Contract electronics makers solder large boards with heavy power parts, several types a day. Ovens overheat the small parts before the big ones melt, and gas stays trapped in the joints. These makers need a batch vapor phase soldering machine with vacuum. The condensing vapor of a perfluoropolyether (PFPE) fluid, boiling at up to 240 °C, limits the boards' temperature, and a vacuum draws gas out of the molten joints. The fluid breaks down from about 290 °C.

One operator loads from the front and must not reach hot or moving parts. A stop, or loss of power or air, must not drop a load or a door.

We expect to sell 30 a year. We build special machinery with our own metalworking, machining, finishing, assembly and electrical shops. Regional firms supply castings, mouldings, profiles, rubber, electronics and surface treatment, and catalogue houses the rest.

| Need | Target or limit |
|---|---|
| Boards | 600 × 600 mm, 12 kg a load; parts 50 mm above, 20 mm below |
| Pace | 4 loads an hour with 3 kg of boards, handed out below 60 °C |
| Ready from cold | 90 minutes |
| Vacuum | 50 mbar within 60 s |
| Loading | opening at least 700 mm wide; boards 750 to 1000 mm above the floor |
| Size over handles and connections | 2800 long, 2300 deep, 2400 mm high |
| Dry mass | 1400 kg |
| Supply | 480/277 V, 60 Hz, three phases and neutral, fused at 40 A |
| Water | 10 to 15 °C, 10 l/min; M24 × 1.5 for tube 18 |
| Air | 6 bar; M16 × 1 for tube 12 |
| Exhaust | duct DN 150 |
| Electrical safety | IEC 60204-1 |
| Works cost | 75,000 USD |

## Design

**What the load and the vacuum ask for**

I design for 15 kg of boards, 3 kg over the brief. A carrier of 700 × 730 mm holds the 600 mm board and fits a chamber of 780 × 830 × 170 mm inside. Full vacuum puts 0.755 × 0.83 m × 101 kPa = 63 kN on the chamber floor.

**Decisions**

1. **Move the boards and keep the chamber hot.** Cooling inside the chamber needs no handling. But some 200 kg of steel (estimate) would be reheated by 180 K each time: 200 × 0.5 × 180 = 18 MJ, or 17.5 minutes at 17.1 kW. Four loads an hour allow 15. So the carrier leaves hot and cools outside.

2. **Make vapor only in the sealed chamber.** An open boiling bath would need a second, evacuated chamber. Instead a lance doses fluid onto the heated floor at eight jet stations, two over each floor heater plate.

3. **Put bay and chamber side by side.** In line from front to rear, 145 mm of clearance, a 700 mm carrier, a 240 mm gap, a 780 mm chamber and a 400 mm service section make 2265 mm. Handle and inlets add 106, which breaks the 2300 limit before any insulation. So a Y axis (580 mm) brings the carrier to the window, and an X axis (950 mm) pushes it right into the chamber.

4. **Rib a thin shell.** The chamber is 304L, with 6 mm walls at the heaters. Three hoops leave clear spans of 177.5 mm: 0.101 × 177.5² / (2 × 6²) = 44 MPa. Each rib, 68 × 15 mm in 316, carries 19.5 N/mm over 842 mm. As a simple beam with the wall as its flange (about 22 cm³) it sees 79 MPa. At 250 °C 304L yields at about 108 MPa, 316 at 137. The pins of the four legs slide in slots that point at the middle of the mouth, so the mouth stays in line with the arm as the chamber grows.

5. **Lift the door, then pull it shut.** A hinged door 250 mm high sweeps 250 mm, but the carrier waits 240 mm from the mouth. The 19 mm bulkhead therefore rises 250 mm on two cylinders, and two more pull it 10 mm onto the seal. These pull at its ends, so ribs keep the middle from bowing off the seal. Its pins run in slotted bushes, which leave room for its growth. The seal is a hollow 10 mm FFKM cord in a groove 7.8 mm deep: 22% squeeze, to a metal stop.

6. **Clamp the heaters with springs.** Nine 6061 plates, four below, four above and one on the bulkhead, each hold a 1900 W hairpin element. Aluminium outgrows the steel under it, so disc springs clamp the plates and let them slide. Three elements on each phase draw 3 × 1900 / 277 = 20.6 A. A limiter at 270 °C, with one thermocouple each for floor, roof and bulkhead, and a cut-out at 280 °C on every plate act below the fluid's breakdown.

7. **Leave no drive in the vapor.** A conveyor in the chamber would need bearings and seals at 240 °C. Here an arm carries the carrier in, opens two grippers and withdraws; the carrier rests on four PTFE skids. With a carrier of about 8.5 kg, the arm takes 23.5 × 9.81 × 0.50 m = 115 N m to its carriage, half as torsion from each end, so it is a solid 60 × 50 mm bar. I estimate 3.5 mm of droop at the leading skids; the rails' ramps take 11.

8. **Condense before pumping.** The outlet valve first opens to a condenser with two nested water coils, which draws off most of the vapor. Then a 40 m³/h vane pump takes over. The condensate returns through a filter to the tank.

9. **Cool in the loading bay.** Four fans draw the bay's air through a 3 kW water coil, and a cowl turns it onto the carrier, which also sweeps under an air knife. Three telescoping sashes close the loading opening; one wide hinged door would swing into the aisle.

10. **Spend on stainless mainly where vapor and fluid go.** The cost aim decides this. Frame and skin are mild steel, powder coated. It also decides for bought belt axes, which arrive with guide, gearbox and motor, over axes of our own.

11. **Hold position without power.** Lift, press and grippers have piloted check valves in their cylinders, fed by valves that centre and vent when current fails. Opening the window cuts servo torque and dumps the air; a bolt locks it until released.

**Making thirty a year**

No moulds or press tools pay at this volume.

- Frame: box tube, sawn, drilled in jigs and welded. The pads for the Y axis, its support rail and the chamber seats are milled after welding, so that arm and chamber rails agree.
- Skin, doors, hoods and cabinet: laser-cut sheet, folded on the brake. This asks for straight bends and reliefs at the corners.
- Chamber: cut plate, welded and stress relieved. Sealing face, dovetail groove, heater beds and leg shoulders are milled after that, because welding would distort them.
- Jaws, slides and most axis plates: milled 6061, anodised.
- Window frames and tracks: sawn from extruded 6063 profile.
- Bosses, bushes, and the pins of jaws and bulkhead: turned from bar.
- Bought: axes, cylinders, guide rails, pumps, valves, KF flanges, hoses, cooling coil, fans, heaters, glass, screen and controls.

**Order of assembly**

1. Weld, mill and coat the frame; fit the feet.
2. Fit cable baskets, tank, filter, fluid pumps and fume hood.
3. Complete the chamber with heaters, insulation and jacket on the bench. Bring it in from the right and lower it onto its insulators.
4. Fit lift, bulkhead, vacuum line, condenser and pump.
5. Fit the Y axis, X axis, arm and carrier, then the cooling hood.
6. Connect air, water and fluid; hang the cabinet and wire the machine.
7. Fit window, roofs, column and front doors and wire them, then fit rear doors, side and rear panels.

**Check against the brief**

- Boards: met. There are 684 mm between the side bars and 693 mm between the clamp screws. The tightest place above is the switch striker under the raised bulkhead, 64 mm over a 2 mm board. Below, more than 50 mm are free.
- Load: to be tested. The grippers see 23.5 × 9.81 × 0.48 m / 2 = 55 N m each, against 150 allowed. The X carriage takes 23.5 × 9.81 × 0.57 m = 131 N m of pitch and, 0.11 m to the side, 25 N m of roll from the loaded carrier, which the axis's maker must confirm; the droop needs measuring.
- Pace: to be tested. For 3 kg the coil alone needs at least (3 × 1.0 + 8.5 × 0.5) × 180 / 3 = 435 s, which leaves at most 7.75 minutes for the rest. The load gives off less heat as it nears 60 °C, so the whole cycle must still be summed. A full 12 kg needs at least 16 minutes of cooling, so heavy loads run slower.
- Ready from cold: to be tested. The bulkhead is slowest: 48 kg of plate and ribs and 5 kg of aluminium need about 55 minutes at 1.9 kW, before losses.
- Vacuum: to be tested. About 12 s of condensing (estimate), then 123 l / 11.1 l/s × ln(300/50) = 20 s.
- Loading: met. The opening is 870 mm wide, 822 beside the lock; boards lie at 866 mm.
- Size: met, 2497 × 2036 × 2155 mm of 2800 × 2300 × 2400.
- Mass: met by estimate. The specification budgets 1050 kg, but the pieces add up to about 1200 and wiring adds 10. The machine misses its own budget, not the limit of 1400; the specification must be corrected.
- Supply: met. Heaters 20.6, vacuum pump 2.2 and the rest 3 make 26 A, of 40.
- Water: connection met, M24 × 1.5 for tube 18. Whether 10 l/min feeds coil and condenser together has to be worked out; the outlet temperature during the condenser's peak is to be tested.
- Air and exhaust connections: met, M16 × 1 for tube 12 and a 150 mm collar.
- Safe loading, holding on a stop, and IEC 60204-1: provided for, to be tested.
- Works cost: not costed. Bought axes, sheet work and limited stainless serve it, but quotes and shop hours must be added up against 75,000 USD before release.

One hazard and one more doubt stay open. At a relief setting of 0.1 bar, pressure would push the bulkhead with 0.874 × 0.214 m × 10 kPa = 1870 N and the seal with 1000 N; the press is rated at 3000 N, a thin margin for holding back hot vapor. The relief valve therefore opens at 0.05 bar, which halves the push to 935 N, so that the press pulls 1.5 times the load; how far the pressure climbs while the valve blows must be calculated for the largest dose, then tested. And all four floor heaters share one relay and one thermocouple, so an uneven load is not corrected plate by plate. How far the plates drift apart needs measuring; if boards solder unevenly, each plate must get its own relay and thermocouple.

design.py (build123d, millimetres) builds the pieces and their assembly, and ends with product, the parts list, where each made piece names the folder of its shop programs. Its other words: bodies: what moves as one, the first standing still; joins: how the copies of a body hold; joints: a tree, each at 0 in the pose drawn; stops: copies that meet at the end of a range; followers: pushed along until they touch; order: each copy with the way it comes from, and how far; show: about six seconds of the product at work; yearly: how many are made in a year; spec: the ratings, loads, sizes and flows of such a product; drives: what moves each axis; tools: tool points with their payload; harnesses: wires and cables with their ends, holds and runs, cut to length. Part 1 of 10:

FILE: design.py
"""Batch vapor phase soldering machine with vacuum.

x to the right, y to the rear, z up; the origin lies on the floor under the front left corner.
Parts of this file: sizes, features, pieces, fitting (where each copy goes, in the order of assembly), assembly, product.
A screw is placed once, in the fitting; screw_holes() then cuts its holes in each piece that it passes or enters.
"""

import math
from collections import Counter, defaultdict
from contextlib import contextmanager
from functools import cache

from build123d import *


RIGHT, LEFT, REAR, FRONT, UP, DOWN = (1, 0, 0), (-1, 0, 0), (0, 1, 0), (0, -1, 0), (0, 0, 1), (0, 0, -1)
STEEL, SHEET, STAINLESS, VESSEL = "mild steel S235", "steel DC01", "stainless steel 304", "stainless steel 304L"
ALU, PROFILE, ALU_SHEET = "aluminium 6061-T6", "aluminium 6063-T6", "aluminium 5052-H32"
LIGHT, DARK, BLACK, ANODISED = "#d0d4d1 paint", "#4b505b paint", "black paint", "anodised aluminium"

# ======================================== Sizes ========================================

# Metric screws: pitch, clearance hole (ISO 273), key, cap head (ISO 4762), button head (ISO 7380)
PITCH = {3: 0.5, 4: 0.7, 5: 0.8, 6: 1, 8: 1.25, 10: 1.5, 16: 2}
CLEAR = {3: 3.4, 4: 4.5, 5: 5.5, 6: 6.6, 8: 9, 10: 11}
KEY = {3: 2.5, 4: 3, 5: 4, 6: 5, 8: 6, 10: 8}
CAP_HEAD = {3: 5.5, 4: 7, 5: 8.5, 6: 10, 8: 13, 10: 16}
BUTTON_HEAD = {4: (7.6, 2.2), 5: (9.5, 2.75), 6: (10.5, 3.3), 8: (14, 4.4)}
HEX_HEAD, SUNK_HEAD = {8: (13, 5.3)}, 2.24  # ISO 4017; ISO 10642, in diameters
SCREW_STANDARD = {"Cap": "ISO4762", "Button": "ISO7380", "Hex": "ISO4017", "Flange": "DIN6921", "Countersunk": "ISO10642"}
LOCKED = ("Cap screw M5x12", "Cap screw M6x12")  # short grips: bought with a locking patch, DIN 267-28
WASHER, FLANGE_HEAD = (24, 8.4, 2), {10: (22.3, 1.5, 9.2, 15)}  # M8: ISO 7093; DIN 6921 flange, its edge, height, flats
TAPPING = {4: (4.2, 1.4, 8, 3.1, 3.3), 5: (4.8, 1.6, 9.5, 3.7, 3.8), 6: (6.3, 1.8, 12, 4.6, 5)}  # ISO 15481, for steel of 1.5 to 2: thread, pitch, head, its height, pilot hole
RIVET_NUT = {6: (9, 11.3, 11.5)}  # countersunk: hole, head, length once set
CLINCH_HOLE = 6.4  # self-clinching nut M5
TAP_PAST, TAP_RUNOUT, DRILL_POINT = 2, 2, 0.3  # pitches of thread past a screw's tip, pitches of core hole past the thread; height of a point of 118 degrees over d
PIPE_THREAD = {"G1/8": (9.73, 0.907), "G1/4": (13.16, 1.337)}  # ISO 228
FITTING_L, FITTING_THREAD, SENSOR = 18, 6, (25, 5, 5)  # push-in connectors; cylinder sensors

# Housing
LENGTH, DEPTH, HEIGHT = 2490, 1930, 1675
BODY_W = 2460  # without the right side panels
SKIN, SEAM = 1.5, 6
FLOOR_GAP, EAVE = 100, 1573
ROOF_FOOT, ROOF_LIP, SLOPE_RUN = EAVE + 2, 12, 250
BAY_W, COLUMN_W = 1330, 486
COLUMN_X = BAY_W + SEAM + COLUMN_W / 2
PANEL_H = EAVE - FLOOR_GAP
PANEL_Z = FLOOR_GAP + PANEL_H / 2
DOOR_T, PANEL_T = 25, 28
LOW_DOOR_W, LOW_DOOR_H = (BAY_W - SEAM) / 2, 679
TALL_DOOR_W = BODY_W - BAY_W - COLUMN_W - 2 * SEAM
REAR_DOOR_X, REAR_DOOR_W = 33, 659
REAR_SPLIT, REAR_PANEL_X = REAR_DOOR_X + REAR_DOOR_W + SEAM / 2, REAR_DOOR_X + 2 * REAR_DOOR_W + 2 * SEAM
REAR_STEP_W, REAR_STEP_Z, REAR_PULLS, REAR_PULL_Z = 173, (980, 1230), (1610, 2210), 800  # the seam under the connection plate
SIDE_Y, SIDE_SPLIT, SIDE_TOP, SIDE_BEVEL = 72, 860, 1640, (200, 80)
PULL_W, PULL_H, PULL_Y, PULL_Z = 130, 75, (560, 1310), 1310
HINGE_IN, HINGE_BACK, HINGE_W, HINGE_R, HINGE_PIN = 9, 8, 20, 6, 6
LOW_HINGES, TALL_HINGES = (208, 671), (204, 836.5, 1469)
DOOR_SWING, INNER_DOOR_SWING = 110, 124
LATCH_D, LATCH_HEAD, LATCH_GRIP, LATCH_REACH = 19, 26, 35.2, 45
MAGNET_SIDE, MAGNET_Z, ROOF_SCREW_IN, REAR_LATCH = 18, 640, 110, (57, 1000)
DOOR_SWITCH, DOOR_SWITCH_Z, DOOR_SWITCH_SCREWS, TARGET_PAD_T = (20, 56, 13), 142, (-20, 20), 5
LOW_LATCH, TALL_LATCH_X, TALL_LATCH_Z = (722, 439.5), 1860, (700, 1205)

# Frame
BEAM, POST, JOIST, JAMB, LATH = (100, 80, 3), (60, 60, 2.5), (60, 60, 2), (80, 40, 2.5), (40, 40, 2)  # box tube: width, height, wall
TUBE_R, CAP_T = 4, 3
HALF = POST[0] / 2
INSET = 30  # from the skin to the frame
BASE_TOP = FLOOR_GAP + BEAM[1]
BEAM_X, BEAM_Y = (80, 1390, 2380), (80, 1850)
POST_X = (INSET + HALF, BAY_W + SEAM + SKIN + HALF, BODY_W - INSET - HALF)
FRONT_Y, RIDGE_Y, CROSS_Y, REAR_Y = 100, 290, 1530, 1870  # middles of the rows of posts and top rails
INNER_POST_X = POST_X[0] + POST[0]
FRAME_TOP = HEIGHT - SKIN
HEADER_Z, TOP_Z = 1570, FRAME_TOP - HALF
SILL_Z = 785
DECK_Z = 670  # top of the rails under the chamber
FOOT_D, FOOT_H, FOOT_M, FOOT_STUD = 80, 35, 16, 100
BUSH_D, BUSH_BORE, BUSH_THREAD = 30, 18, 32
BOSS_D, VENT_D, VENT_IN = 16, 4, 50
MULLION_W, MULLION_T, MULLION_FOOT = 60, 5, 45

# Window
WINDOW_T, BORDER, WINDOW_TOP = 70, 25, 1535
TRACK_L = BAY_W - 2 * BORDER
TRACK_Y, GROOVE_W, GROOVE_DEEP = (12, 32, 52), 15.6, 12
GLIDE_D, GLIDE_T, GLIDE_IN, GLIDE_PEG, GLIDE_TIGHT = 14, 2, 40, (6, 10), 0.08
FIELD_Y, FIELD_W, FIELD_T = 65, 410, 2
SASH_W, SASH_T, STILE_W, SASH_RAIL_H = 325, 15, 35, 45
SASH_STEP = SASH_W - STILE_W
SASH_Z = SILL_Z + BORDER - GROOVE_DEEP + GLIDE_T
SASH_H = WINDOW_TOP + GROOVE_DEEP - 1 - SASH_Z
SASH_X = [BAY_W - BORDER - SASH_W / 2 - k * SASH_STEP for k in range(3)]
SASH_RUNS = {"front sash": SASH_STEP, "middle sash": SASH_STEP, "rear sash": SASH_X[2] - SASH_W / 2 - BORDER}
PANE_T, PANE_BITE, GLAZING_T = 4, 8, 1.5
PANE_W, PANE_H = SASH_W - 2 * (STILE_W - PANE_BITE), SASH_H - 2 * (SASH_RAIL_H - PANE_BITE)
REBATE_W, REBATE_DEEP = PANE_T + 2 * GLAZING_T, PANE_BITE + GLAZING_T
DRIVER_D, DRIVER_L, DRIVER_Z, DRIVER_DEEP = 6, 16, 22, 3.5
HANDLE_D, HANDLE_L, HANDLE_Z, HANDLE_OUT, HANDLE_SIDE, HANDLE_END = 30, 520, 1165, 48, 22, 16
TRACK_SCREWS, LOCK_Y, LOCK_Z = (140, 480, 850, 1190), 38.5, 1490
BOLT_D, BOLT_L, BOLT_STROKE, BOLT_BITE, BOLT_HOLE = 8, 26, 10, 5, 10  # of the window's lock
TARGET_T, TARGET_SCREWS = 3, (16, 31)  # the lock's target, and its screws under the bolt
LAMP_X, LAMP_D, LAMP_L, LAMP_DROP, LAMP_CLIPS = 722, 40, 540, 35, (890, 1095)

# Control column
COLUMN_SCREWS = (280, 880, 1440)
SCREEN_W, SCREEN_H, SCREEN_Z, SCREEN_GAP, SCREEN_BEZEL = 420, 352, 1368, 10, 10
GLASS_W, GLASS_H, GLASS_UP = 380, 302, 6  # 19 inch, 5:4
RECESS = 12
BUTTON_Z, BUTTON_STEP, BUTTON_HOLE = 1134, 122, 22.3  # IEC 60947-5-1
FLAP_W, FLAP_H, FLAP_Z, FLAP_T, FLAP_GAP, FLAP_PIN_D = 384, 164, 921, 20, 3, 6
FLAP_PIVOT, FLAP_LATCH_Z = 12, 1064  # FLAP_PIVOT: behind the face, and over the edge of the opening
FLAP_PIVOT_Z = FLAP_Z - FLAP_GAP + FLAP_PIVOT
FLAP_BOX_W, FLAP_BOX_H, FLAP_BOX_D, FLAP_BOX_Z = 470, 208, 66, 1010
KEYBOARD_LEAD = (COLUMN_X + 139, SKIN + 11, FLAP_Z + 40)

# Signal tower
TOWER_X, TOWER_D, TOWER_POLE, TOWER_BASE, TOWER_LENS, TOWER_CAP, TOWER_BORE = 260, 54, 248, 32, 48, 56, 12

# Carrier
LINE_Y = 910  # middle of the chamber and of the carrier before it
CARRIER_X, CARRIER_W, CARRIER_D, CARRIER_Z = 540, 700, 730, 830  # left edge, width, depth, underside
BAR_H, BAR_W, BAR_T, BAR_R = 30, 20, 2, 3
BAR_HOLE, BAR_PITCH = 12, 20
SIDE_BAR_H, SIDE_BAR_T, SIDE_BAR_HOLE, SIDE_BAR_PITCH, SIDE_BAR_HOLES = 60, 8, 18, 32, 21
LUG_W, LUG_H, LUG_T = 30, 85, 5
SUPPORT_X, SUPPORT_W, SUPPORT_H = (700, 880, 1020), 8, 20
FORK_W, FORK_TOE, FORK_T, FORK_PLAY = 10, 14, 4, 0.3  # the ends of the support bars
SKID_D, SKID_T, SKID_PEG, SKID_BEAD, SKID_IN = 14, 6, 8, 8.8, 70  # under the carrier
PIN_D, PIN_L, PIN_Z = 8, 18, (-27, 27)  # about the middle of the arm
PIN_NOSE, PIN_TIP, PIN_PLAY = 5, 3, 0.2
PIN_X = CARRIER_X + LUG_W / 2

# Belt axes: u along the axis, v across it, w toward the carriage
AXIS_W, X_AXIS_H, Y_AXIS_H, DECK_W = 80, 56, 72, 48  # DECK_W: the top of a carriage over the middle of its module
RAIL_W, RAIL_H, RAIL_PITCH = 15, 15, 60  # profile rail 15
GUIDE_H, GUIDE_W, GUIDE_L, GUIDE_HOLES = 28, 34, 61.4, 26
BELT_W, BELT_T, KEEL_V, KEEL_W, KEEL_DEEP = 36, 2, 24, 4, 12  # the belt shuts the profile, and the carriage reaches in beside it
IDLER_L, HEAD_STEP, PLUG_D, PLUG_T, PLUG_THREADS = 60, 2, 44, 4, 46
# square, bolt circle, screw, flange, length
X_GEAR, X_MOTOR = (60, 70, 5, 6, 78), (60, 70, 5, 7.5, 100)
Y_GEAR, Y_MOTOR = (90, 100, 6, 8, 130), (80, 90, 6, 8, 142)
MOTOR_PLUGS = (0.5, 0.73)  # power and encoder, as shares of a motor's length
X_HEAD, Y_HEAD, HEAD_FLANGE_V = (64, 38), (94, 46), 31  # drive heads: length, v of the gearbox's face
AXIS_PAD_L, AXIS_PAD_W, AXIS_PAD_T, AXIS_SCREW_V, CARRIAGE_SCREW_IN = 890, 50, 4, -17, (24, 9)
Y_AXIS_X, Y_AXIS_Z, Y_START, Y_BEAM_L = INSET + POST[0] + AXIS_PAD_T + Y_AXIS_H / 2, 780, 476, 914
Y_RAIL_L, Y_TRAVEL = 760, (-400, 180)
Y_PLATE_L, Y_PLATE_T = 180, 12
X_AXIS_Y, X_AXIS_Z = 1020, 781
X_START = Y_AXIS_X + DECK_W + Y_PLATE_T + IDLER_L
X_TRAVEL, X_PLATE_L, X_PLATE_T, X_SPARE = 950, 130, 20, 4
X_BEAM_L = X_TRAVEL + X_PLATE_L + 2 * X_SPARE
PAD_W, PAD_T = 40, 10

# The two brackets under the X module, and the cross member that they carry
BRACKET_X, BRACKET_W, BRACKET_T, BRACKET_H, BRACKET_Z = (390, 1242), 90, 45, 60, 670
BRACKET_GROOVE, BRACKET_GROOVES = (8, 4), 36  # width and depth; their distance
MODULE_PLATE_L, MODULE_PLATE_T, MODULE_PLATE_OFF = 140, 20, 13
BRACKET_FOOT_L, BRACKET_FOOT_T, BRACKET_BOLTS, BRACKET_BOLT_IN = 110, 12, 44, 16
OUTRIGGER_W, OUTRIGGER_T, OUTRIGGER_KNEE = 70, 8, 230  # OUTRIGGER_KNEE: from its front end
MEMBER_W, MEMBER_H, MEMBER_X, MEMBER_Y, MEMBER_L = 60, 30, 280, 1255, 1010
MEMBER_SLOT = (6, 2.5, 12, 8)  # mouth, lip, room, depth
PYRO_D, PYRO_L, PYRO_NUT, PYRO_X, PYRO_OUT, PYRO_Z = 12, 45, (17, 4), 1166, 22, 745  # the infrared thermometer
PYRO_BOX, PYRO_BOX_Z, SENSOR_SHEET = (34, 44, 24), 660, 3

# Arm and grippers
ARM_X, ARM_W, ARM_H, ARM_TONGUE, ARM_LAP = 388, 60, 50, 14, 70
ARM_SCREWS, GRIP_SCREWS = (40, 110), (40, 28)  # in the carriage plate, and in each gripper
ARM_Z = X_AXIS_Z + DECK_W + X_PLATE_T + ARM_H / 2
GRIP_L, GRIP_W, GRIP_H, GRIP_STROKE, GRIP_ENDS = 110, 34, 84, 15, (510, 1323)  # slide table, bore 25; GRIP_ENDS: y of their outer ends
GRIP_X = ARM_X - ARM_W / 2 + ARM_TONGUE + GRIP_W / 2
ARM_Y, ARM_L = GRIP_ENDS[0] + GRIP_L - ARM_LAP, GRIP_ENDS[1] - GRIP_ENDS[0] - 2 * (GRIP_L - ARM_LAP)
TABLE_L, TABLE_T, TABLE_GAP, GRIP_RAIL, GRIP_RAIL_STEP = 70, 10, 6, (4, 12), 42
GRIP_EDGE, GRIP_PORTS = 34, (42, 92)  # ports, sensors and jaw screws from the middle; the ports from the outer end
JAW_L, JAW_T, JAW_RECESS, JAW_BOLTS = 78, 20, (20, 44, 5), (48, 44)  # JAW_BOLTS: from the table, and apart
JAW_X = GRIP_X + GRIP_W / 2 + TABLE_GAP + TABLE_T
FINGER_X, FINGER_L, FINGER_H, FINGER_T = JAW_X + 28, 117, 92, 5
FINGER_FLAT, FINGER_CRANK, FINGER_NOSE, FINGER_WINDOW = 56, 22, (28, 11), (14, 32)
LIGHT_SENSOR, LIGHT_SENSORS, SENSOR_HANGER_Y = (20, 32, 14), ((421, 770), (457, 788)), 575  # under the front gripper: x and z of each
SWITCH_X, SWITCH_Y, SWITCH_CASE = ARM_X - 5, LINE_Y - 260, (40, 44, 48)
PLUNGER_D, PLUNGER_UP, PLUNGER_OUT, PLUNGER_HEAD, PLUNGER_STROKE = 10, 36, 57, (26, 12), 6
STRIKER_W, STRIKER_H, STRIKER_T, STRIKER_Z = 40, 110, 2, 737  # under the bulkhead
EYE_Y, EYE_CASE, EYE_POST_W, EYE_POST_T, EYE_FOOT = 1446, (40, 50, 20), 50, 3, 45  # light sensor that looks across the chamber's mouth
EYE_AIM, EYE_Z = 17, CARRIER_Z + 5  # degrees toward the chamber; it meets the carrier's bars below their holes
CHAIN_H, CHAIN_LINK, CHAIN_TIE = 24, 26, 11  # CHAIN_TIE: from a chain's end to the tie of its cables
Y_CHAIN, X_CHAIN, GATE_CHAIN = (41, 55, 390, 260), (41, 80, 304, 486), (26, 165, 78, 130)  # width, radius, fixed run, moving run
Y_CHAIN_AT, X_CHAIN_AT = (55, 1420), (X_START + 204, MEMBER_Y)  # fixed ends
CHAIN_END_T, CHAIN_END_TAIL, CHAIN_END_CHEEK, CHAIN_END_SCREWS = 10, 20, 3, 26  # the brackets at the moving ends
CHAIN_DRIVER, CHAIN_DRIVER_H = (25, 40), 35  # it keeps the X chain 46 under the hot carrier
HANGER_T, SADDLE_W, SADDLE_H, SADDLE_Y = 3, 30, 54, 1245  # the Y chain's arm, and the saddle on it that holds the cables' bow

# Process chamber
MOUTH_X, ROOM_L, ROOM_W, ROOM_H, ROOM_Z = 1480, 780, 830, 170, 880  # ROOM_Z: its middle
WALL, FLANGE_T, FLANGE_RIM, CHAMBER_RAIL_T = 6, 25, 45, 8
SHELL_L = ROOM_L - FLANGE_T
RIB_T, RIB_H, RIB_SIDE, BAYS = 15, 70, 35, 4
BAY_L = (SHELL_L + RIB_T) / BAYS
RIB_X = [MOUTH_X + FLANGE_T + k * BAY_L - RIB_T / 2 for k in range(1, BAYS)]
BAY_X = [MOUTH_X + FLANGE_T + (k + 0.5) * BAY_L - RIB_T / 2 for k in range(BAYS)]
SHELL_X, RIB_RELIEF, RAMP_L, RAMP_DROP = MOUTH_X + FLANGE_T + SHELL_L / 2, 5, 55, 10
SKID_PLAY = 1  # over the cold rails, which rise 0.5 when hot
DRIP_L, DRIP_W, DRIP_RIM, DRIP_DROP = 660, 100, 10, 25  # tray under the roof ports
SEAL_CORD = 10
SEAL_GROOVE_W, SEAL_GROOVE_DEEP, SEAL_FLANK, SEAL_LAND, SEAL_ENTRY = 14.2, 7.8, 70, 22, 15  # dovetail groove; SEAL_LAND: from the mouth to its middle
HEAT_PLATE_W, HEAT_PLATE_L, HEAT_PLATE_T = 160, 780, 15
HEATER_D, HEATER_STEP, HEATER_OUT, HEATER_STUD = 8, 90, 90, 12
HEATER_RISE, HEATER_CRANK, HEATER_BEND = 9, (15, 55), 30  # the bulkhead heater's cold ends; HEATER_CRANK: from the edge of its plate
HEAT_PAD_D, HEAT_PAD_T, HEAT_PADS = 20, 14, ((20, -330), (-20, -110), (20, 110), (-20, 330))
HEAT_SEAT_D = HEAT_PAD_D + 8  # with room for the welds, and to grow when hot
BED_W, BED_DEEP, BED_ISLAND = HEAT_PLATE_W + 4, 2, 54  # the heater plates' beds, milled into floor and roof after welding
SPRING_D, SPRING_T, SPRING_H, SPRING_WASHER, SPRING_HEAD, SPRING_REACH = 40, 1.25, 2, 1.5, (18, 4), 12  # SPRING_H: one disc as fitted
PROBE_D, PROBE_L, PROBE_GROOVE = 3, 320, (4, 24)  # thermocouples; their groove's width, and its start from the plate's edge
TERMINAL_W, TERMINAL_H, TERMINAL_T, TERMINAL_RIM, TERMINAL_SCREWS = 730, 240, 28, 20, (574, 264)  # cover over the heaters' ends
TERMINAL_ROOM = 30  # behind its inlet, for the wires to bend in
BOARD_T, JACKET_T, LEAD_HOLE, LUG_GAP = 20, 1.5, 16, 1  # LUG_GAP: what a ring lug takes under a nut or head
CORE_W, CORE_H, CORE_L = ROOM_W + 2 * (WALL + RIB_SIDE), ROOM_H + 2 * (WALL + RIB_H), SHELL_L + WALL
LEG_D, LEG_Y, INSULATOR_D = 30, (LINE_Y - 300, LINE_Y + 410), 50
LEG_SPOTS = [(x, y) for y in LEG_Y for x in RIB_X[::2]]
LEG_PIN_D, LEG_SLOT, LEG_SEAT_T = 20, (20.2, 8), 10  # LEG_SLOT: its width and travel
HATCH_W, HATCH_D, HATCH_Y, HATCH_LAP, HATCH_SCREWS = 740, 610, sum(LEG_Y) / 2, (6, 18), 400  # the opening under the floor heaters
INSULATOR_T = ROOM_Z - CORE_H / 2 - BOARD_T - JACKET_T - DECK_Z - LEG_SEAT_T
LEG_L = ROOM_Z - CORE_H / 2 - DECK_Z - 1
PORT_Z, PORT_ROOM, SMALL_STUB_L = 1150, 58, 30  # faces of the roof ports, and the holes round them
LANCE_D, LANCE_BORE, LANCE_L, LANCE_Z = 10, 6, 790, ROOM_Z - ROOM_H / 2 + 9
LANCE_PLUG_L, LANCE_FOOT_D = 10, 2 * (LANCE_Z - ROOM_Z) + ROOM_H
JET_D, JET_X = 1, [x + s * HEATER_STEP / 2 for x in BAY_X for s in (-1, 1)]  # each floor plate gets a quarter of the dose
VAPOR_PROBE_Y = LINE_Y + 392  # between the carrier and the rear wall
KF = {25: (40, 26.2, 28, 24), 40: (55, 41.2, 44, 40)}  # ISO 2861: flange, recess, tube, bore
KF_GAP, PORT_SIZES = 3.9, (25, 40, 25, 25)  # gauge, outlet, vent, relief
VALVE = {25: (50, 43, 167), 40: (65, 64, 211)}  # angle valve: axis to face, body, height

# Bulkhead
GATE_T, GATE_H, GATE_GAP, GATE_LIFT = 19, 250, 10, 250
GATE_LEAD_IN, GATE_PIN_SEAT = (6, 2), 16  # the bevel of the edges that pass the seal
GATE_RIB_T, GATE_RIB_H, GATE_GROWTH = 12, 24, 2.5  # GATE_GROWTH: room for each end to move outward when hot
GATE_X = MOUTH_X - GATE_GAP - GATE_T  # its outer face
COVER_T, COVER_H, COVER_Z, COVER_BOSSES, COVER_BOSS_D, COVER_BOARD_T = 42, 320, 905, (830, 190), 25, 15
COVER_W, COVER_END, COVER_SKIRT, COVER_BOX = 1185, 1425, 56, 88  # COVER_BOX: the closed room before the hot plate, where the wires come in
COVER_Y = COVER_END - COVER_W / 2
UPRIGHT_X, UPRIGHT_Y, SHORT_POST_TOP = 1578, CROSS_Y - LINE_Y, 1320
LIFT_FACE = UPRIGHT_X - HALF - PAD_T  # the milled pads of the lift rails
SLIDE_T, SLIDE_Z = 25, (740, 1050)
SLIDE_X = LIFT_FACE - GUIDE_H - SLIDE_T / 2
PRESS_Y, LIFT_Y = 545, 570  # from the chamber's middle
GATE_W = 2 * PRESS_Y + 60
GATE_RIB_L = COVER_END - LINE_Y + GATE_W / 2 - 4
PRESS_SQ, PRESS_L, PRESS_HOLES, PRESS_ROD, PRESS_PORT = 75.5, 64, 56.5, 16, 17  # ISO 21287, 63 x 15
GATE_PIN_D, GATE_PIN_L, GATE_PIN_Z, GATE_BUSH_D = 20, 45, 78, 30
LIFT_SQ, LIFT_L, LIFT_HOLES, LIFT_COLLAR, LIFT_ROD, LIFT_OUT = 65, 106 + GATE_LIFT, 46.5, 40, 20, 37  # ISO 15552, 50 x 250
LIFT_BRACKET_T, LIFT_RAIL_L, ROD_NUT_H, ROD_THREAD = 12, 580, 8, (16, 1.5, 28)
COUPLING_D, COUPLING_L = 40, 72  # over its two lock nuts
LIFT_SEAT_Z, LIFT_RAIL_Z = SLIDE_Z[0] - COUPLING_L - LIFT_OUT, SLIDE_Z[0] - 20 + LIFT_RAIL_L / 2
TIE_W, TIE_H = 20, 30
SLEEVE_L, SLEEVE_BORE, SLEEVE_NECK, SLEEVE_COLLAR, SLEEVE_PLAY = 20, 10.5, 15, (24, 3), 0.2
GATE_CHAIN_Z, GATE_CHAIN_OFF, GATE_INLET = 1127, 24, (275, 950)
CHAIN_ANGLE_T, CHAIN_ANGLE_FOOT, CHAIN_ANGLE_FOLD, CHAIN_ANGLE_LEG = 3, (56, 50), 22, (52, 36)  # the leg: out from the cover's face, and up from its top
CHAIN_ANGLE_SCREWS = ((42, -15), (42, -37))
P_CLIP_D, P_CLIP_T, P_CLIP_W, P_CLIP_SCREW, P_CLIP_AT = 10, 1, 14, 14, (380, 1022)

# Fume hood over the bulkhead
FUME_X, FUME_W, FUME_D, FUME_Z, FUME_SKIRT, STACK_Z, STACK_D, COLLAR_D = 1470, 190, 880, 1335, 30, 1530, 180, 150
GUTTER_W, GUTTER_H = 34, 14

# Cooling hood
HOOD_X, HOOD_W, HOOD_Y, HOOD_BACK, HOOD_Z = 870, 724, 930, 1350, 1335
HOOD_LATCH_Y, HOOD_LATCH_Z = 1020, 1595
HOOD_PEGS, HOOD_PEG_Z, HOOK_L, HOOK_MOUTH, KEEPER_T = (980, 1390), 1647, 20, 60, 5  # the hood hangs on four pegs
CHEEK_FOOT, CHEEK_TOP, CHEEK_KNEE = 76, 28, 1492
APRON_Y, APRON_W, APRON_Z, APRON_SHOULDER, APRON_END = 960, 670, 1345, 1286, 1135
BLADE_W, BLADE_T, BLADE_Z, BLADE_FOOT, SLOT_X, SLOT_W, WING_Z = 370, 2, (985, 1292), 55, 135, 9, 1263
KNIFE_L, KNIFE_D, KNIFE_H, IONISER_AT = 416, 45, 48, (-14, -5)
CANOPY_Y, CANOPY_Z = 1150, 1625
GUSSET_X, GUSSET_Y, GUSSET_Z, GUSSET_FOOT, GUSSET_NECK, GUSSET_KNEE = 308, 1250, 1470, 70, 22, 105  # its ridge; the width of each wing, and where that stops tapering
SHIELD_H, SHIELD_EDGE, SHIELD_SCREWS = 126, (295, 260), ((312, 104), (340, 104), (326, 16))  # SHIELD_EDGE: from the hood's middle, at the foot and the top
BAFFLE_EAR_X, BAFFLE_EAR_W, BAFFLE_EAR_L, CANOPY_SCREWS = 262, 80, 110, 45
COIL_W, COIL_T, COIL_TOP, COIL_OPEN = 590, 90, 1550, 1462
COIL_PLENUM = 12  # between the coil and the fan wall
FAN, FAN_T, FAN_HOLES, FAN_STEP = 120, 38, 105, 145
COWL_W, COWL_H, COWL_D, COWL_FOOT, COWL_SKIRT = 600, 164, 100, 40, 30  # behind the fans

# Fluid and vacuum
TANK_X, TANK_Y, TANK_W, TANK_D, TANK_H = 882, 560, 440, 380, 228
TANK_TOP, STRAP_T, FILLER_D, SOCKET_D, SOCKET_H = 2, 4, 50, 30, 14
TANK_BEARERS, TANK_OUT_X = (TANK_Y - 150, TANK_Y + 150), 700
POT_X, POT_Y, POT_D, POT_H, POT_LID, POT_WALL, POT_BASE = 772, 1150, 230, 305, 274, 2, 5
FEED_PUMP_X, FEED_PUMP_Y, FLUID_PUMP_H, PUMP_CAP_SEAT = 645, 950, 272, (66, 6)
CONDENSER_Y, CONDENSER_D, CONDENSER_Z, CONDENSER_WALL = 1685, 204, (660, 1080), 2
CONDENSER_LID, LID_T, CONDENSER_RIM, CONDENSER_BRACKET_T, DRAIN_Y = 256, 10, 12, 4, CONDENSER_Y - 70
RING_GROOVE_R, RING_GROOVE_W, RING_GROOVE_DEEP = 105, 4, 2.3  # for an O-ring 210 x 3
INNER_HELIX, OUTER_HELIX, HELIX_FOOT = (54, 17.5, 12.5), (84, 21, 10), -267  # the condenser's water coils, 0.5 m2: radius, pitch, turns; their foot under the lid
HELIX_D, HELIX_BORE, INNER_BEND, OUTER_BEND, HELIX_STRAIGHT, HELIX_SWING, SPIGOT_L = 16, 12, 48, 40, 25, 75, 36  # HELIX_SWING: of the outer coil's lead, away from the shell
DEMISTER_D, DEMISTER_L, DEMISTER_CUFF, CUFF_TIGHT, SUCTION_IN = 80, 110, 20, 0.08, 36  # SUCTION_IN: how far the suction pipe reaches into the shell
PIPE_Z, PIPE_FALL = PORT_Z + KF_GAP + VALVE[40][0], 20  # the vapor line falls toward the condenser
TEE_LEG, BRANCH_X, BLANK_T = 57, 1560, 5  # the branch takes a leak detector
DRIP_LEG_X, DRIP_LEG_L, DRIP_LEG_IN, DRIP_LEG_BORE = 1630, 52, 14, (20, 38)  # DRIP_LEG_IN: from the branch's axis to its start
VENT_PIPE_L, VENT_STAY, VENT_STAY_Z = 640, (40, 140, 3), 1160
RETURN_PIPE_Z, RETURN_PIPE_ARM, RETURN_PIPE_BEND = 1500, 84, 40  # the condenser's water return
PUMP_X, PUMP_Y, PUMP_FEET, PUMP_INLET, PUMP_OUTLET, PUMP_H, PUMP_MOUNT = 1865, CONDENSER_Y, (340, 168), 245, 150, 370, 30
SIGHT_D, SIGHT_X, SIGHT_Z = 40, 270, 108  # the pump's oil glass
RETURN_PUMP_X, SPIGOT_D, HOSE_D, LAGGING_D = 2270, 10, 14, 34
STOOL_R, STOOL_LEG_W, STOOL_TOP = 90, 40, CONDENSER_Z[1] + HELIX_FOOT - HELIX_D / 2  # the baffle under the condenser's coil
EXHAUST_D, EXHAUST_HOSE_D, EXHAUST_Z, MIST_PORT = 28, 34, 1570, 95  # from the pump into the duct
RELIEF_PORT, RELIEF_Y, RELIEF_INLET, RELIEF_STUB = 52, 365, (1040, 500), 50  # from the relief valve down into the tank
HOSE_BEND, BARE_END, CLIP_W, CLIP_IN, ARMOUR_D, ARMOUR_PITCH = 55, 32, 7, 4, 24, 9
UNION_FLATS, UNION_NUT = {10: 19, 16: 25}, 14  # compression ends, crimped on the hoses: across flats, by the tube
TANK_VALVE_L, TANK_VALVE_OUT = 60, 80  # TANK_VALVE_OUT: from the tank's wall to the hose
FILTER_PIPE_D, FILTER_PIPE_Z, SIEVE_Z, GASKET_T, GASKET_SQUEEZE, BLEED_M, BLEED_Y = 18, 52, 60, 3, 0.5, 10, 85
FILTER_PIPE_L, TAIL_IN, TAIL_COLLAR, TAIL_L = 180, 8, 6, 32
GAUGE_Z, GAUGE_BLOCK, GAUGE_STEP, GAUGE_BORE = 31, 22, 200, 8  # the filter's level gauge
LEVER_PIN, CLAW_PIN, LATCH_PIN_D, LEVER_SWING = (28, -50), (27, -74), 4, 70  # lid latches: out from the pot's wall, up from the lid's top
BASKET_W, BASKET_H, BASKET_Z, BASKET_WIRE = 100, 54, 125, 4
SIDE_BASKET_L, CROSS_BASKET_L = 640, 440

# Supplies at the rear
INLET_Y, WATER_M, AIR_M = DEPTH + 38, 24, 16  # M24 x 1.5 and M16 x 1
# The inlets: bore, copper tube, depth of the tube's stop, depth of the 24 degree cone, spanner flats. Air is size 12 LL of DIN 2353; water comes with its nuts and olives
WATER_END, AIR_END = (16, 18, 9, 5, 21), (10, 12, 6, 3, 14)
FLATS_L, FLATS_IN = 12, 28  # FLATS_IN: from the pipe's end to their middle
WATER_PORT, AIR_PORT = 18, 12  # depths of the ports, in which the pipes seat on flat seals
MANIFOLD_X, MANIFOLD_Z, MANIFOLD_H, MANIFOLD_HANGER = (POST_X[1] + UPRIGHT_X) / 2, 1290, 50, (186, 50, 5)
COCK_L, COCK_STEM, COCK_NECK, COCK_REACH, COCK_THREAD = 58, 35, 26, 66, 9  # ball valves in the two returns
AIR_PLATE_X, AIR_PLATE_Z, AIR_PLATE_W, AIR_PLATE_H, AIR_PLATE_T = 2155, 980, 390, 280, 3
AIR_UNIT_X, TERMINAL_X, AIR_Z, AIR_UNIT_T, AIR_INLET = 2265, 2070, 1030, 52, 55

# Electrical cabinet
CABINET_W, CABINET_Z, CABINET_H, CABINET_D = 1190, 993, 1146, 340
CABINET_SEAL_W, CABINET_SEAL_H, CABINET_SEAL, CABINET_SEAL_GAP = CABINET_W / 2 - 4, CABINET_H + 8, (16, 31.5), 22
MOUNT_X, MOUNT_Z = 715, 1010
STANDOFF_L = 30
MOUNT_Y, MOUNT_W, MOUNT_H, MOUNT_T = CROSS_Y + HALF + SKIN + STANDOFF_L, 1000, 1100, 2
MOUNT_FACE, CABINET_FLOOR = MOUNT_Y + MOUNT_T, CABINET_Z - CABINET_H / 2
DIN_L, STRIP_SCREW_IN, DEVICE_GAPS, RAILS_Z, DRIVE_ROW = 900, 15, (11, 14, 10), (1400, 1180, 600), 885
DUCT_W, DUCT_H, DUCT_T, DUCT_SLOT, DUCT_PITCH, DUCTS_Z = 40, 60, 2, 20, 30, (1510, 1290, 1065, 700)
DUCT_COVER_T, DUCT_BEAD, DUCT_BEAD_H = 1, 0.6, 3
DUCT_FRONT = MOUNT_FACE + DUCT_H + DUCT_COVER_T
RISER_L, RISER_Z, FORK_REACH = DUCTS_Z[0] - DUCTS_Z[-1] + DUCT_W, (DUCTS_Z[0] + DUCTS_Z[-1]) / 2, 6 * DUCT_PITCH
LIMITER_W, LIMITER_H, LIMITER_T, LIMITER_R, LIMITER_X, LIMITER_UP = 120, 80, 1.6, 3, 1000, 10
LIMITER_SCREWS = [(k * (LIMITER_W / 2 - 5), s * (LIMITER_H / 2 - 5)) for k in (-1, 0, 1) for s in (-1, 1)]
LIMITER_PLUGS = {  # x, y and nets
    "J1": (38, 31, ("+24V", "GND")), "J5": (-34, 31, ("FLOOR_OUT", "ROOF_OUT", "GATE_OUT", "GND")), "J6": (38, -31, ("HEAT_A", "HEAT_B")),
    "J2": (-38, -31, ("FLOOR_TC+", "FLOOR_TC-")), "J3": (-14, -31, ("ROOF_TC+", "ROOF_TC-")), "J4": (14, -31, ("GATE_TC+", "GATE_TC-")),
}
CUP_D, CUP_DEEP, CUP_RIM = 90, 30, DEPTH - SKIN - 1 - MOUNT_FACE  # the isolator's handle lies in a cup behind a hole in the door
VENT_FAN_W, VENT_FAN_CUT, VENT_FAN_FRONT, VENT_FAN_BACK, VENT_FAN_D, VENT_FAN_AT = 148.5, 124, 16, 75, 115, (520, 1790)
OUTLET_BACK, OUTLET_X, OUTLET_Z = 20, 540, 1440
MAINS_D, MAINS_Y = 21, 1625
GLAND_M, GLAND_THREAD, GLAND_RING, GLAND_FLATS, GLAND_H = 32, 10, 1, 36, 35
GLAND_HEX, GLAND_NECK, GLAND_SEAL, GLAND_NUT, GLAND_PANEL = 8.4, 31.2, 26.2, (41, 7), 2
EARTH_AT, EARTH_LUG_Z = (410, 1680), 5.2
DOOR_EARTH_Y, DOOR_EARTH_IN, DOOR_EARTH_BOW, DOOR_EARTH_Z = 1870, 70, 150, (950, 1270)  # studs in the cabinet's sides, and in its doors
FRAME_EARTH, EARTH_FLANGE, EARTH_STUD_L = (480, CROSS_Y + HALF, BASE_TOP - HALF), (14, 2), 12
GROMMET_HOLE, SMALL_GROMMET_HOLE, GROMMET_Y, TIE_MOUNT_H, TIE_HOLE, SENSOR_BOX = 50, 22, 1675, 5, 4, (36, 60, 25)
SENSOR_BOX_Y = 820
GROMMETS_X = {name: 480 + 70 * k for k, name in enumerate(("Heaters", "Vacuum pump", "Handling", "Y motor", "Guards", "Fans and tank", "Column", "Thermocouples", "Bulkhead", "Valves"))}

# ======================================== Features ========================================

PIECES, HOLES = {}, defaultdict(dict)
ON_BASE, FROM_TOP = (Align.CENTER, Align.CENTER, Align.MIN), (Align.CENTER, Align.CENTER, Align.MAX)


def made(name, material, finish, **more):
    """Enters a made piece in the parts list."""
    PIECES[name] = {"folder": name.lower().replace(" ", "_"), "material": material, "finish": finish, **more}
    return cache


def bought(name, what, material=None, finish=None, grams=None, **more):
    """Enters a bought piece in the parts list."""
    given = {"material": material, "finish": finish, "grams": grams}
    PIECES[name] = {"bought": what, **{key: value for key, value in given.items() if value}, **more}
    return cache


def thread(male, d, pitch, z0, z1, x=0, y=0):
    return {"male": male, "d": d, "pitch": pitch, "from": [x, y, z0], "to": [x, y, z1]}


def plane(origin, z=UP, x=None):
    """A plane that looks along z; its y points up where it can."""
    level = Vector(UP).cross(Vector(z))
    return Plane(origin=origin, z_dir=z, x_dir=x or (level.normalized() if level.length > 1e-6 else RIGHT))


def corners(w, h, r=0):
    return [(-w / 2, -h / 2, r), (w / 2, -h / 2, r), (w / 2, h / 2, r), (-w / 2, h / 2, r)]


def square(w, h=None):
    """Four places, w by h apart."""
    return [corner[:2] for corner in corners(w, h or w)]


def outline(points):
    """A face through (u, v) or (u, v, corner radius)."""
    flat = [Vector(p[0], p[1]) for p in points]
    if sum(a.cross(b).Z for a, b in zip(flat, flat[1:] + flat[:1])) < 0:
        points, flat = points[::-1], flat[::-1]
    stations = []
    for k, (given, here) in enumerate(zip(points, flat)):
        radius = given[2] if len(given) > 2 else 0
        back, ahead = (flat[k - 1] - here).normalized(), (flat[(k + 1) % len(flat)] - here).normalized()
        half = math.radians(back.get_angle(ahead)) / 2
        run, rise = radius / math.tan(half), radius / math.sin(half) - radius
        stations.append([here + back * run, here + (back + ahead).normalized() * rise, here + ahead * run] if radius else [here])
    edges = []
    for here, following in zip(stations, stations[1:] + stations[:1]):
        if len(here) == 3:
            edges.append(Edge.make_three_point_arc(*here))
        if (following[0] - here[-1]).length > 1e-6:
            edges.append(Edge.make_line(here[-1], following[0]))
    return Face(Wire(edges))


def folded(points, t, radius=None):
    """The section of a sheet that lies left of the line through the points; bends have an inside radius of t, unless one is given."""
    line, r = [Vector(*p) for p in points], radius or t
    ways = [(b - a).normalized() for a, b in zip(line, line[1:])]
    near, far = [], []
    for here, before, after in zip(line, ways[:1] + ways, ways + ways[-1:]):
        turn = before.cross(after).Z
        across = here + Vector(UP).cross(before + after) * (t / (1 + before.dot(after)))
        radii = (0, 0) if abs(turn) < 1e-9 else (r + t, r) if turn > 0 else (r, r + t)
        near.append((here.X, here.Y, radii[0]))
        far.append((across.X, across.Y, radii[1]))
    return near + far[::-1]


def prism(points, length, on=Plane.XY, mode=Mode.ADD):
    """Extrudes an outline from a plane."""
    extrude(on * outline(points), amount=length, dir=on.z_dir, mode=mode)


def turned(points, mode=Mode.ADD):
    """Revolves an outline of (r, z) about z."""
    revolve(Plane.XZ * outline(points), Axis.Z, mode=mode)


def block(x, y, z, mode=Mode.ADD):
    """A box between two values on each axis."""
    with Locations((min(x), min(y), min(z))):
        Box(abs(x[1] - x[0]), abs(y[1] - y[0]), abs(z[1] - z[0]), align=Align.MIN, mode=mode)


def pocket(x, y, z):
    block(x, y, z, Mode.SUBTRACT)


def boss(d, length, *starts, way=UP, mode=Mode.ADD):
    """A cylinder from each start."""
    with Locations(*[plane(start, way).location for start in starts or [(0, 0, 0)]]):
        Cylinder(d / 2, length, align=ON_BASE, mode=mode)


def bore(d, depth, *starts, way=UP):
    boss(d, depth, *starts, way=way, mode=Mode.SUBTRACT)


def hexagon(flats, z0, z1, mode=Mode.ADD):
    r = flats / math.sqrt(3)
    prism([(r * math.cos(k * math.pi / 3), r * math.sin(k * math.pi / 3)) for k in range(6)], z1 - z0, Plane.XY.offset(z0), mode)


def flange(a, b, depth, t):
    """Folds the edge a to b of a sheet between z = -t and 0 down; the sheet lies left of the edge."""
    along = Vector(*b[:2]) - Vector(*a[:2])
    section = Plane(origin=(*b[:2], 0), x_dir=along.cross(Vector(UP)), z_dir=-along)
    prism([(0, 0), (2 * t, 0, 2 * t), (2 * t, -depth), (t, -depth), (t, -t, t), (0, -t)], along.length, section)


def tray(points, depths, t=SKIN):
    """A sheet with its face on z = 0 and its edges folded down. points: outside sizes, anticlockwise; depths: one, or one an edge (0: not folded)."""
    line = [Vector(*p[:2]) for p in points]
    depths = depths if isinstance(depths, tuple) else (depths,) * len(line)
    ways = [(b - a).normalized() for a, b in zip(line, line[1:] + line[:1])]
    base = []
    for k, here in enumerate(line):
        before, after = 2 * t * bool(depths[k - 1]), 2 * t * bool(depths[k])
        base.append(tuple(here + (ways[k] * before - ways[k - 1] * after) / ways[k - 1].cross(ways[k]).Z))
    prism(base, t, Plane.XY.offset(-t))
    relief = [t * (before.dot(after) > 0.7) for before, after in zip(ways[-1:] + ways, ways + ways[:1])]  # at blunt corners
    for k, (a, b, depth) in enumerate(zip(base, base[1:] + base[:1], depths)):
        if depth:
            flange(tuple(Vector(a) + ways[k] * relief[k]), tuple(Vector(b) - ways[k] * relief[k + 1]), depth, t)


def tube_path(points, radius):
    """Straights and bends of one radius."""
    line = [Vector(p) for p in points]
    edges, start = [], line[0]
    for before, here, after in zip(line, line[1:], line[2:]):
        back, ahead = (before - here).normalized(), (after - here).normalized()
        half = math.radians(back.get_angle(ahead)) / 2
        run, rise = radius / math.tan(half), radius / math.sin(half) - radius
        edges += [Edge.make_line(start, here + back * run), Edge.make_three_point_arc(here + back * run, here + (back + ahead).normalized() * rise, here + ahead * run)]
        start = here + ahead * run
    return Wire([*edges, Edge.make_line(start, line[-1])])


def bent_tube(path, d, inside):
    mouth = plane(path @ 0, path % 0)
    sweep(Face(Wire.make_circle(d / 2, mouth), [Wire.make_circle(inside / 2, mouth)]), path)


def screw_holes(name):
    """Cuts the clearance holes, counterbores and tapped holes that the fitting gives this piece."""
    cutters = []
    for h in HOLES[name].values():
        r, depth, core = h["d"] / 2, h["depth"], (h["d"] - h["pitch"]) / 2
        floor = depth + TAP_RUNOUT * h["pitch"]
        end = [(core, depth), (core, floor), (0, floor + 2 * core * DRILL_POINT)] if h["kind"] == "tap" and "folder" in PIECES[name] else [(0, depth)]
        mouth = [(h["rim"] / 2, 0), (r, h["rim"] / 2 - r)] if h["rim"] else [(r, 0)]
        cutters.append(plane(h["at"], h["along"]) * Solid.revolve(Plane.XZ * outline([(0, 0), *mouth, (r, depth), *end]), 360, Axis.Z))
    if cutters:
        add(cutters, mode=Mode.SUBTRACT)


def box_tube(name, section, length):
    """Sawn box tube along z."""
    w, h, wall = section
    with BuildPart() as tube:
        with BuildSketch():
            RectangleRounded(w, h, TUBE_R)
            RectangleRounded(w - 2 * wall, h - 2 * wall, TUBE_R - wall, mode=Mode.SUBTRACT)
        extrude(amount=length)
        screw_holes(name)
    return tube.part


def plate(name, points, t):
    """A flat piece on z = 0."""
    with BuildPart() as flat:
        prism(points, t)
        screw_holes(name)
    return flat.part


def ring(d, inside, length, name=None):
    """A round bar, tube or disc on z = 0."""
    with BuildPart() as round_piece:
        boss(d, length)
        if inside:
            bore(inside, length)
        screw_holes(name)
    return round_piece.part


def nipple(d, inside, length, name=None):
    """A tube on z = 0 with both ends chamfered, for a thread or a compression end."""
    r, c = d / 2, 0.8
    with BuildPart() as tube:
        turned([(inside / 2, 0), (r - c, 0), (r, c), (r, length - c), (r - c, length), (inside / 2, length)])
        screw_holes(name)
    return tube.part


def unit(name, w, h, depth, r=2):
    """The case of a bought unit, standing on z = 0."""
    return plate(name, corners(w, h, r), depth)


# ======================================== Pieces ========================================

# ---------------- Fasteners


@cache
def make_cap_screw(d, length):
    with BuildPart() as screw:
        turned([(0, -length), (0.4 * d, -length), (d / 2, 0.1 * d - length), (d / 2, 0), (CAP_HEAD[d] / 2, 0), (CAP_HEAD[d] / 2, d), (0, d)])
        hexagon(KEY[d], 0.45 * d, d, Mode.SUBTRACT)
    return screw.part


@cache
def make_button_screw(d, length):
    head, high = BUTTON_HEAD[d]
    with BuildPart() as screw:
        turned([(0, -length), (0.4 * d, -length), (d / 2, 0.1 * d - length), (d / 2, 0), (head / 2, 0), (head / 2, high, 0.8 * high), (0, high)])
        hexagon(KEY[d] - 1, 0.3 * high, high, Mode.SUBTRACT)
    return screw.part


@cache
def make_hex_screw(d, length):
    flats, high = HEX_HEAD[d]
    with BuildPart() as screw:
        turned([(0, -length), (0.4 * d, -length), (d / 2, 0.1 * d - length), (d / 2, 0), (flats / 2 - 0.2, 0), (0.6 * flats, 0.1 * d), (0.6 * flats, high - 0.1 * d), (flats / 2 - 0.2, high), (0, high)])
        hexagon(flats, -length, high, Mode.INTERSECT)
    return screw.part


@cache
def make_countersunk_screw(d, length):
    rim = SUNK_HEAD * d / 2
    with BuildPart() as screw:
        turned([(0, -length), (0.4 * d, -length), (d / 2, 0.1 * d - length), (d / 2, d / 2 - rim), (rim, 0), (0, 0)])
        hexagon(KEY[d] - 0.5, -0.4 * d, 0, Mode.SUBTRACT)
    return screw.part

def make_tapping_screw(size, length):
    d, _, head, high, pilot = TAPPING[size]
    with BuildPart() as screw:
        turned([(0, -length), (pilot / 2, 1 - length), (pilot / 2, 0.8 * d - length), (d / 2, d - length), (d / 2, 0), (head / 2, 0), (head / 2, high, 0.6 * high), (0, high)])
        with Locations((0, 0, high)):
            for turn in (0, 90):
                Box(d, 0.2 * d, high, rotation=(0, 0, turn), mode=Mode.SUBTRACT)
    return screw.part


def flange_screw(length, d):
    rim, edge, high, flats = FLANGE_HEAD[d]
    with BuildPart() as screw:
        turned([(0, -length), (0.4 * d, -length), (d / 2, 0.1 * d - length), (d / 2, 0), (rim / 2, 0), (rim / 2, edge), (flats / 2 - 0.5, 2 * edge), (0, 2 * edge)])
        hexagon(flats, edge, high)
    return screw.part


@bought("Flange screw M10x55", "stainless flange screw DIN 6921 M10 x 55, A2-70, with all-metal thread lock", STAINLESS, "stainless", 48, threads=[thread(True, 10, PITCH[10], -29, -55)])
def make_rod_screw():
    return flange_screw(55, 10)


@bought("Spring screw", "stainless low-head screw M8 x 18, A2-70, all-metal thread lock, with captive washer and two Inconel 718 disc springs 40 x 1.25", STAINLESS, "stainless", 48,
        threads=[thread(True, 8, PITCH[8], 0, -SPRING_REACH)])
def make_spring_screw():
    """One turn past snug its discs press with 1300 N, and have 1.5 of travel left. z = 0 under the washer."""
    r, (head, high), low = SPRING_D / 2, SPRING_HEAD, SPRING_WASHER
    waist, top = low + SPRING_H, low + 2 * SPRING_H
    with BuildPart() as screw:
        turned([(0, -SPRING_REACH), (3.2, -SPRING_REACH), (4, 0.8 - SPRING_REACH), (4, 0), (r, 0), (r, low), (head / 2 - 2, low), (r, waist - SPRING_T), (r, waist + SPRING_T),
                (head / 2 - 2, top), (head / 2, top), (head / 2, top + high, 1), (0, top + high)])
        hexagon(KEY[6], top, top + high, Mode.SUBTRACT)
    return screw.part


def rivet_nut(d, wall):
    """As set: its head is flush with the face at z = 0, and its neck is folded to a collar behind the wall."""
    body, head, length = RIVET_NUT[d]
    r, collar = body / 2, 0.675 * body
    with BuildPart() as nut:
        turned([(r - 0.7, 0), (head / 2, 0), (r, r - head / 2), (r, -wall), (collar, -wall), (collar, -wall - 1.2), (r, -wall - 1.2), (r, -length),
                (d / 2, -length), (d / 2, d + 0.5 - length), (r - 0.7, d + 0.5 - length)])
    return nut.part


def rivet_nut_entry(d, grams):
    end = -RIVET_NUT[d][2]
    return bought(f"Rivet nut M{d}", f"countersunk steel rivet nut M{d}, for walls of 1.5 to 4", "zinc steel", "zinc steel", grams, set=True, threads=[thread(False, d, PITCH[d], end + d + 0.5, end)])


@rivet_nut_entry(6, 3.4)
def make_rivet_nut_m6():
    return rivet_nut(6, JOIST[2])


@bought("Washer", "wide washer 8.4 x 24 x 2", "stainless steel", "stainless", 6)
def make_washer():
    return ring(*WASHER)


def air_fitting(port, tube):
    """z = 0 on the port's face."""
    d = PIPE_THREAD[port][0]
    with BuildPart() as fitting:
        hexagon(round(d) + 3, 0, 10)
        boss(d, FITTING_THREAD, way=DOWN)
        boss(tube + 4, FITTING_L)
        bore(tube - 3, FITTING_L + FITTING_THREAD, (0, 0, -FITTING_THREAD))
    return fitting.part


@bought("Air fitting", "push-in connector G1/4 for tube 8, with exhaust throttle", "brass", "nickel", 22, threads=[thread(True, *PIPE_THREAD["G1/4"], 0, -FITTING_THREAD)])
def make_air_fitting():
    return air_fitting("G1/4", 8)


@bought("Small air fitting", "push-in connector G1/8 for tube 4 or 6, with exhaust throttle", "brass", "nickel", 12, threads=[thread(True, *PIPE_THREAD["G1/8"], 0, -FITTING_THREAD)])
def make_small_air_fitting():
    return air_fitting("G1/8", 6)


@bought("Piston sensor", "magnetic cylinder sensor for a slot, with clamp screw and lead, 24 V", "PA6", "black plastic", 1)
def make_piston_sensor():
    return unit("Piston sensor", *SENSOR, 0)


# ---------------- Frame

SIDE_BEAM_L = BEAM_Y[1] - BEAM_Y[0] - BEAM[0]
LEFT_SPAN, RIGHT_SPAN = BEAM_X[1] - BEAM_X[0] - BEAM[0], BEAM_X[2] - BEAM_X[1] - BEAM[0]
FRAME_W = BODY_W - 2 * INSET  # the side panels cover the ends of these tubes
FRONT_POST_L, POST_L = HEADER_Z - HALF - BASE_TOP, TOP_Z - HALF - BASE_TOP
TIE_L, DECK_RAIL_L, BEARER_L = CROSS_Y - RIDGE_Y - POST[0], CROSS_Y - FRONT_Y - POST[0], POST_X[2] - POST_X[1] - POST[0]
LOW_JAMB_L = SILL_Z - JAMB[0] - BASE_TOP


@made("Long beam", STEEL, LIGHT)
def make_long_beam():
    return box_tube("Long beam", BEAM, FRAME_W)


@made("Side beam", STEEL, LIGHT)
def make_side_beam():
    return box_tube("Side beam", BEAM, SIDE_BEAM_L)


@made("Left cross beam", STEEL, LIGHT)
def make_left_cross_beam():
    return box_tube("Left cross beam", JOIST, LEFT_SPAN)


@made("Tank bearer", STEEL, LIGHT)
def make_tank_bearer():
    return box_tube("Tank bearer", JOIST, LEFT_SPAN)


@made("Filter bearer", STEEL, LIGHT)
def make_filter_bearer():
    return box_tube("Filter bearer", JOIST, CROSS_Y - TANK_BEARERS[1] - POST[0])


@made("Right cross beam", STEEL, LIGHT)
def make_right_cross_beam():
    return box_tube("Right cross beam", POST, RIGHT_SPAN)


@made("Pump bearer", STEEL, LIGHT)
def make_pump_bearer():
    return box_tube("Pump bearer", JOIST, RIGHT_SPAN)


@made("Front post", STEEL, LIGHT)
def make_front_post():
    return box_tube("Front post", POST, FRONT_POST_L)


@made("Column post", STEEL, LIGHT)
def make_column_post():
    return box_tube("Column post", JOIST, FRONT_POST_L)


@made("Post", STEEL, LIGHT)
def make_post():
    return box_tube("Post", POST, POST_L)


@made("Left hinge post", STEEL, LIGHT)
def make_left_hinge_post():
    return box_tube("Left hinge post", POST, POST_L)


@made("Right hinge post", STEEL, LIGHT)
def make_right_hinge_post():
    return box_tube("Right hinge post", POST, POST_L)


@made("Bulkhead post", STEEL, LIGHT)
def make_bulkhead_post():
    return box_tube("Bulkhead post", POST, POST_L)


@made("Header", STEEL, LIGHT)
def make_header():
    return box_tube("Header", JOIST, FRAME_W)


@made("Ridge rail", STEEL, LIGHT)
def make_ridge_rail():
    return box_tube("Ridge rail", JOIST, FRAME_W)


@made("Top rail", STEEL, LIGHT)
def make_top_rail():
    return box_tube("Top rail", JOIST, FRAME_W)


@made("Long tie", STEEL, LIGHT)
def make_long_tie():
    return box_tube("Long tie", POST, TIE_L)


@made("Short tie", STEEL, LIGHT)
def make_short_tie():
    return box_tube("Short tie", POST, REAR_Y - CROSS_Y - POST[0])


@made("Axis rail", STEEL, LIGHT)
def make_axis_rail():
    return box_tube("Axis rail", POST, REAR_Y - FRONT_Y - POST[0])


@made("Deck rail", STEEL, BLACK)
def make_deck_rail():
    return box_tube("Deck rail", POST, DECK_RAIL_L)


@made("Chamber bearer", STEEL, BLACK)
def make_chamber_bearer():
    return box_tube("Chamber bearer", POST, BEARER_L)


LEG_SLOT_LINE = corners(sum(LEG_SLOT), LEG_SLOT[0], 8)


@made("Chamber seat", STEEL, BLACK)
def make_chamber_seat():
    """Milled after welding, in one set-up with the rail pad. The four slots point at the middle of the mouth, which so stays put as the chamber grows."""
    with BuildPart() as seat:
        boss(INSULATOR_D, LEG_SEAT_T)
        prism(LEG_SLOT_LINE, LEG_SEAT_T, mode=Mode.SUBTRACT)
    return seat.part
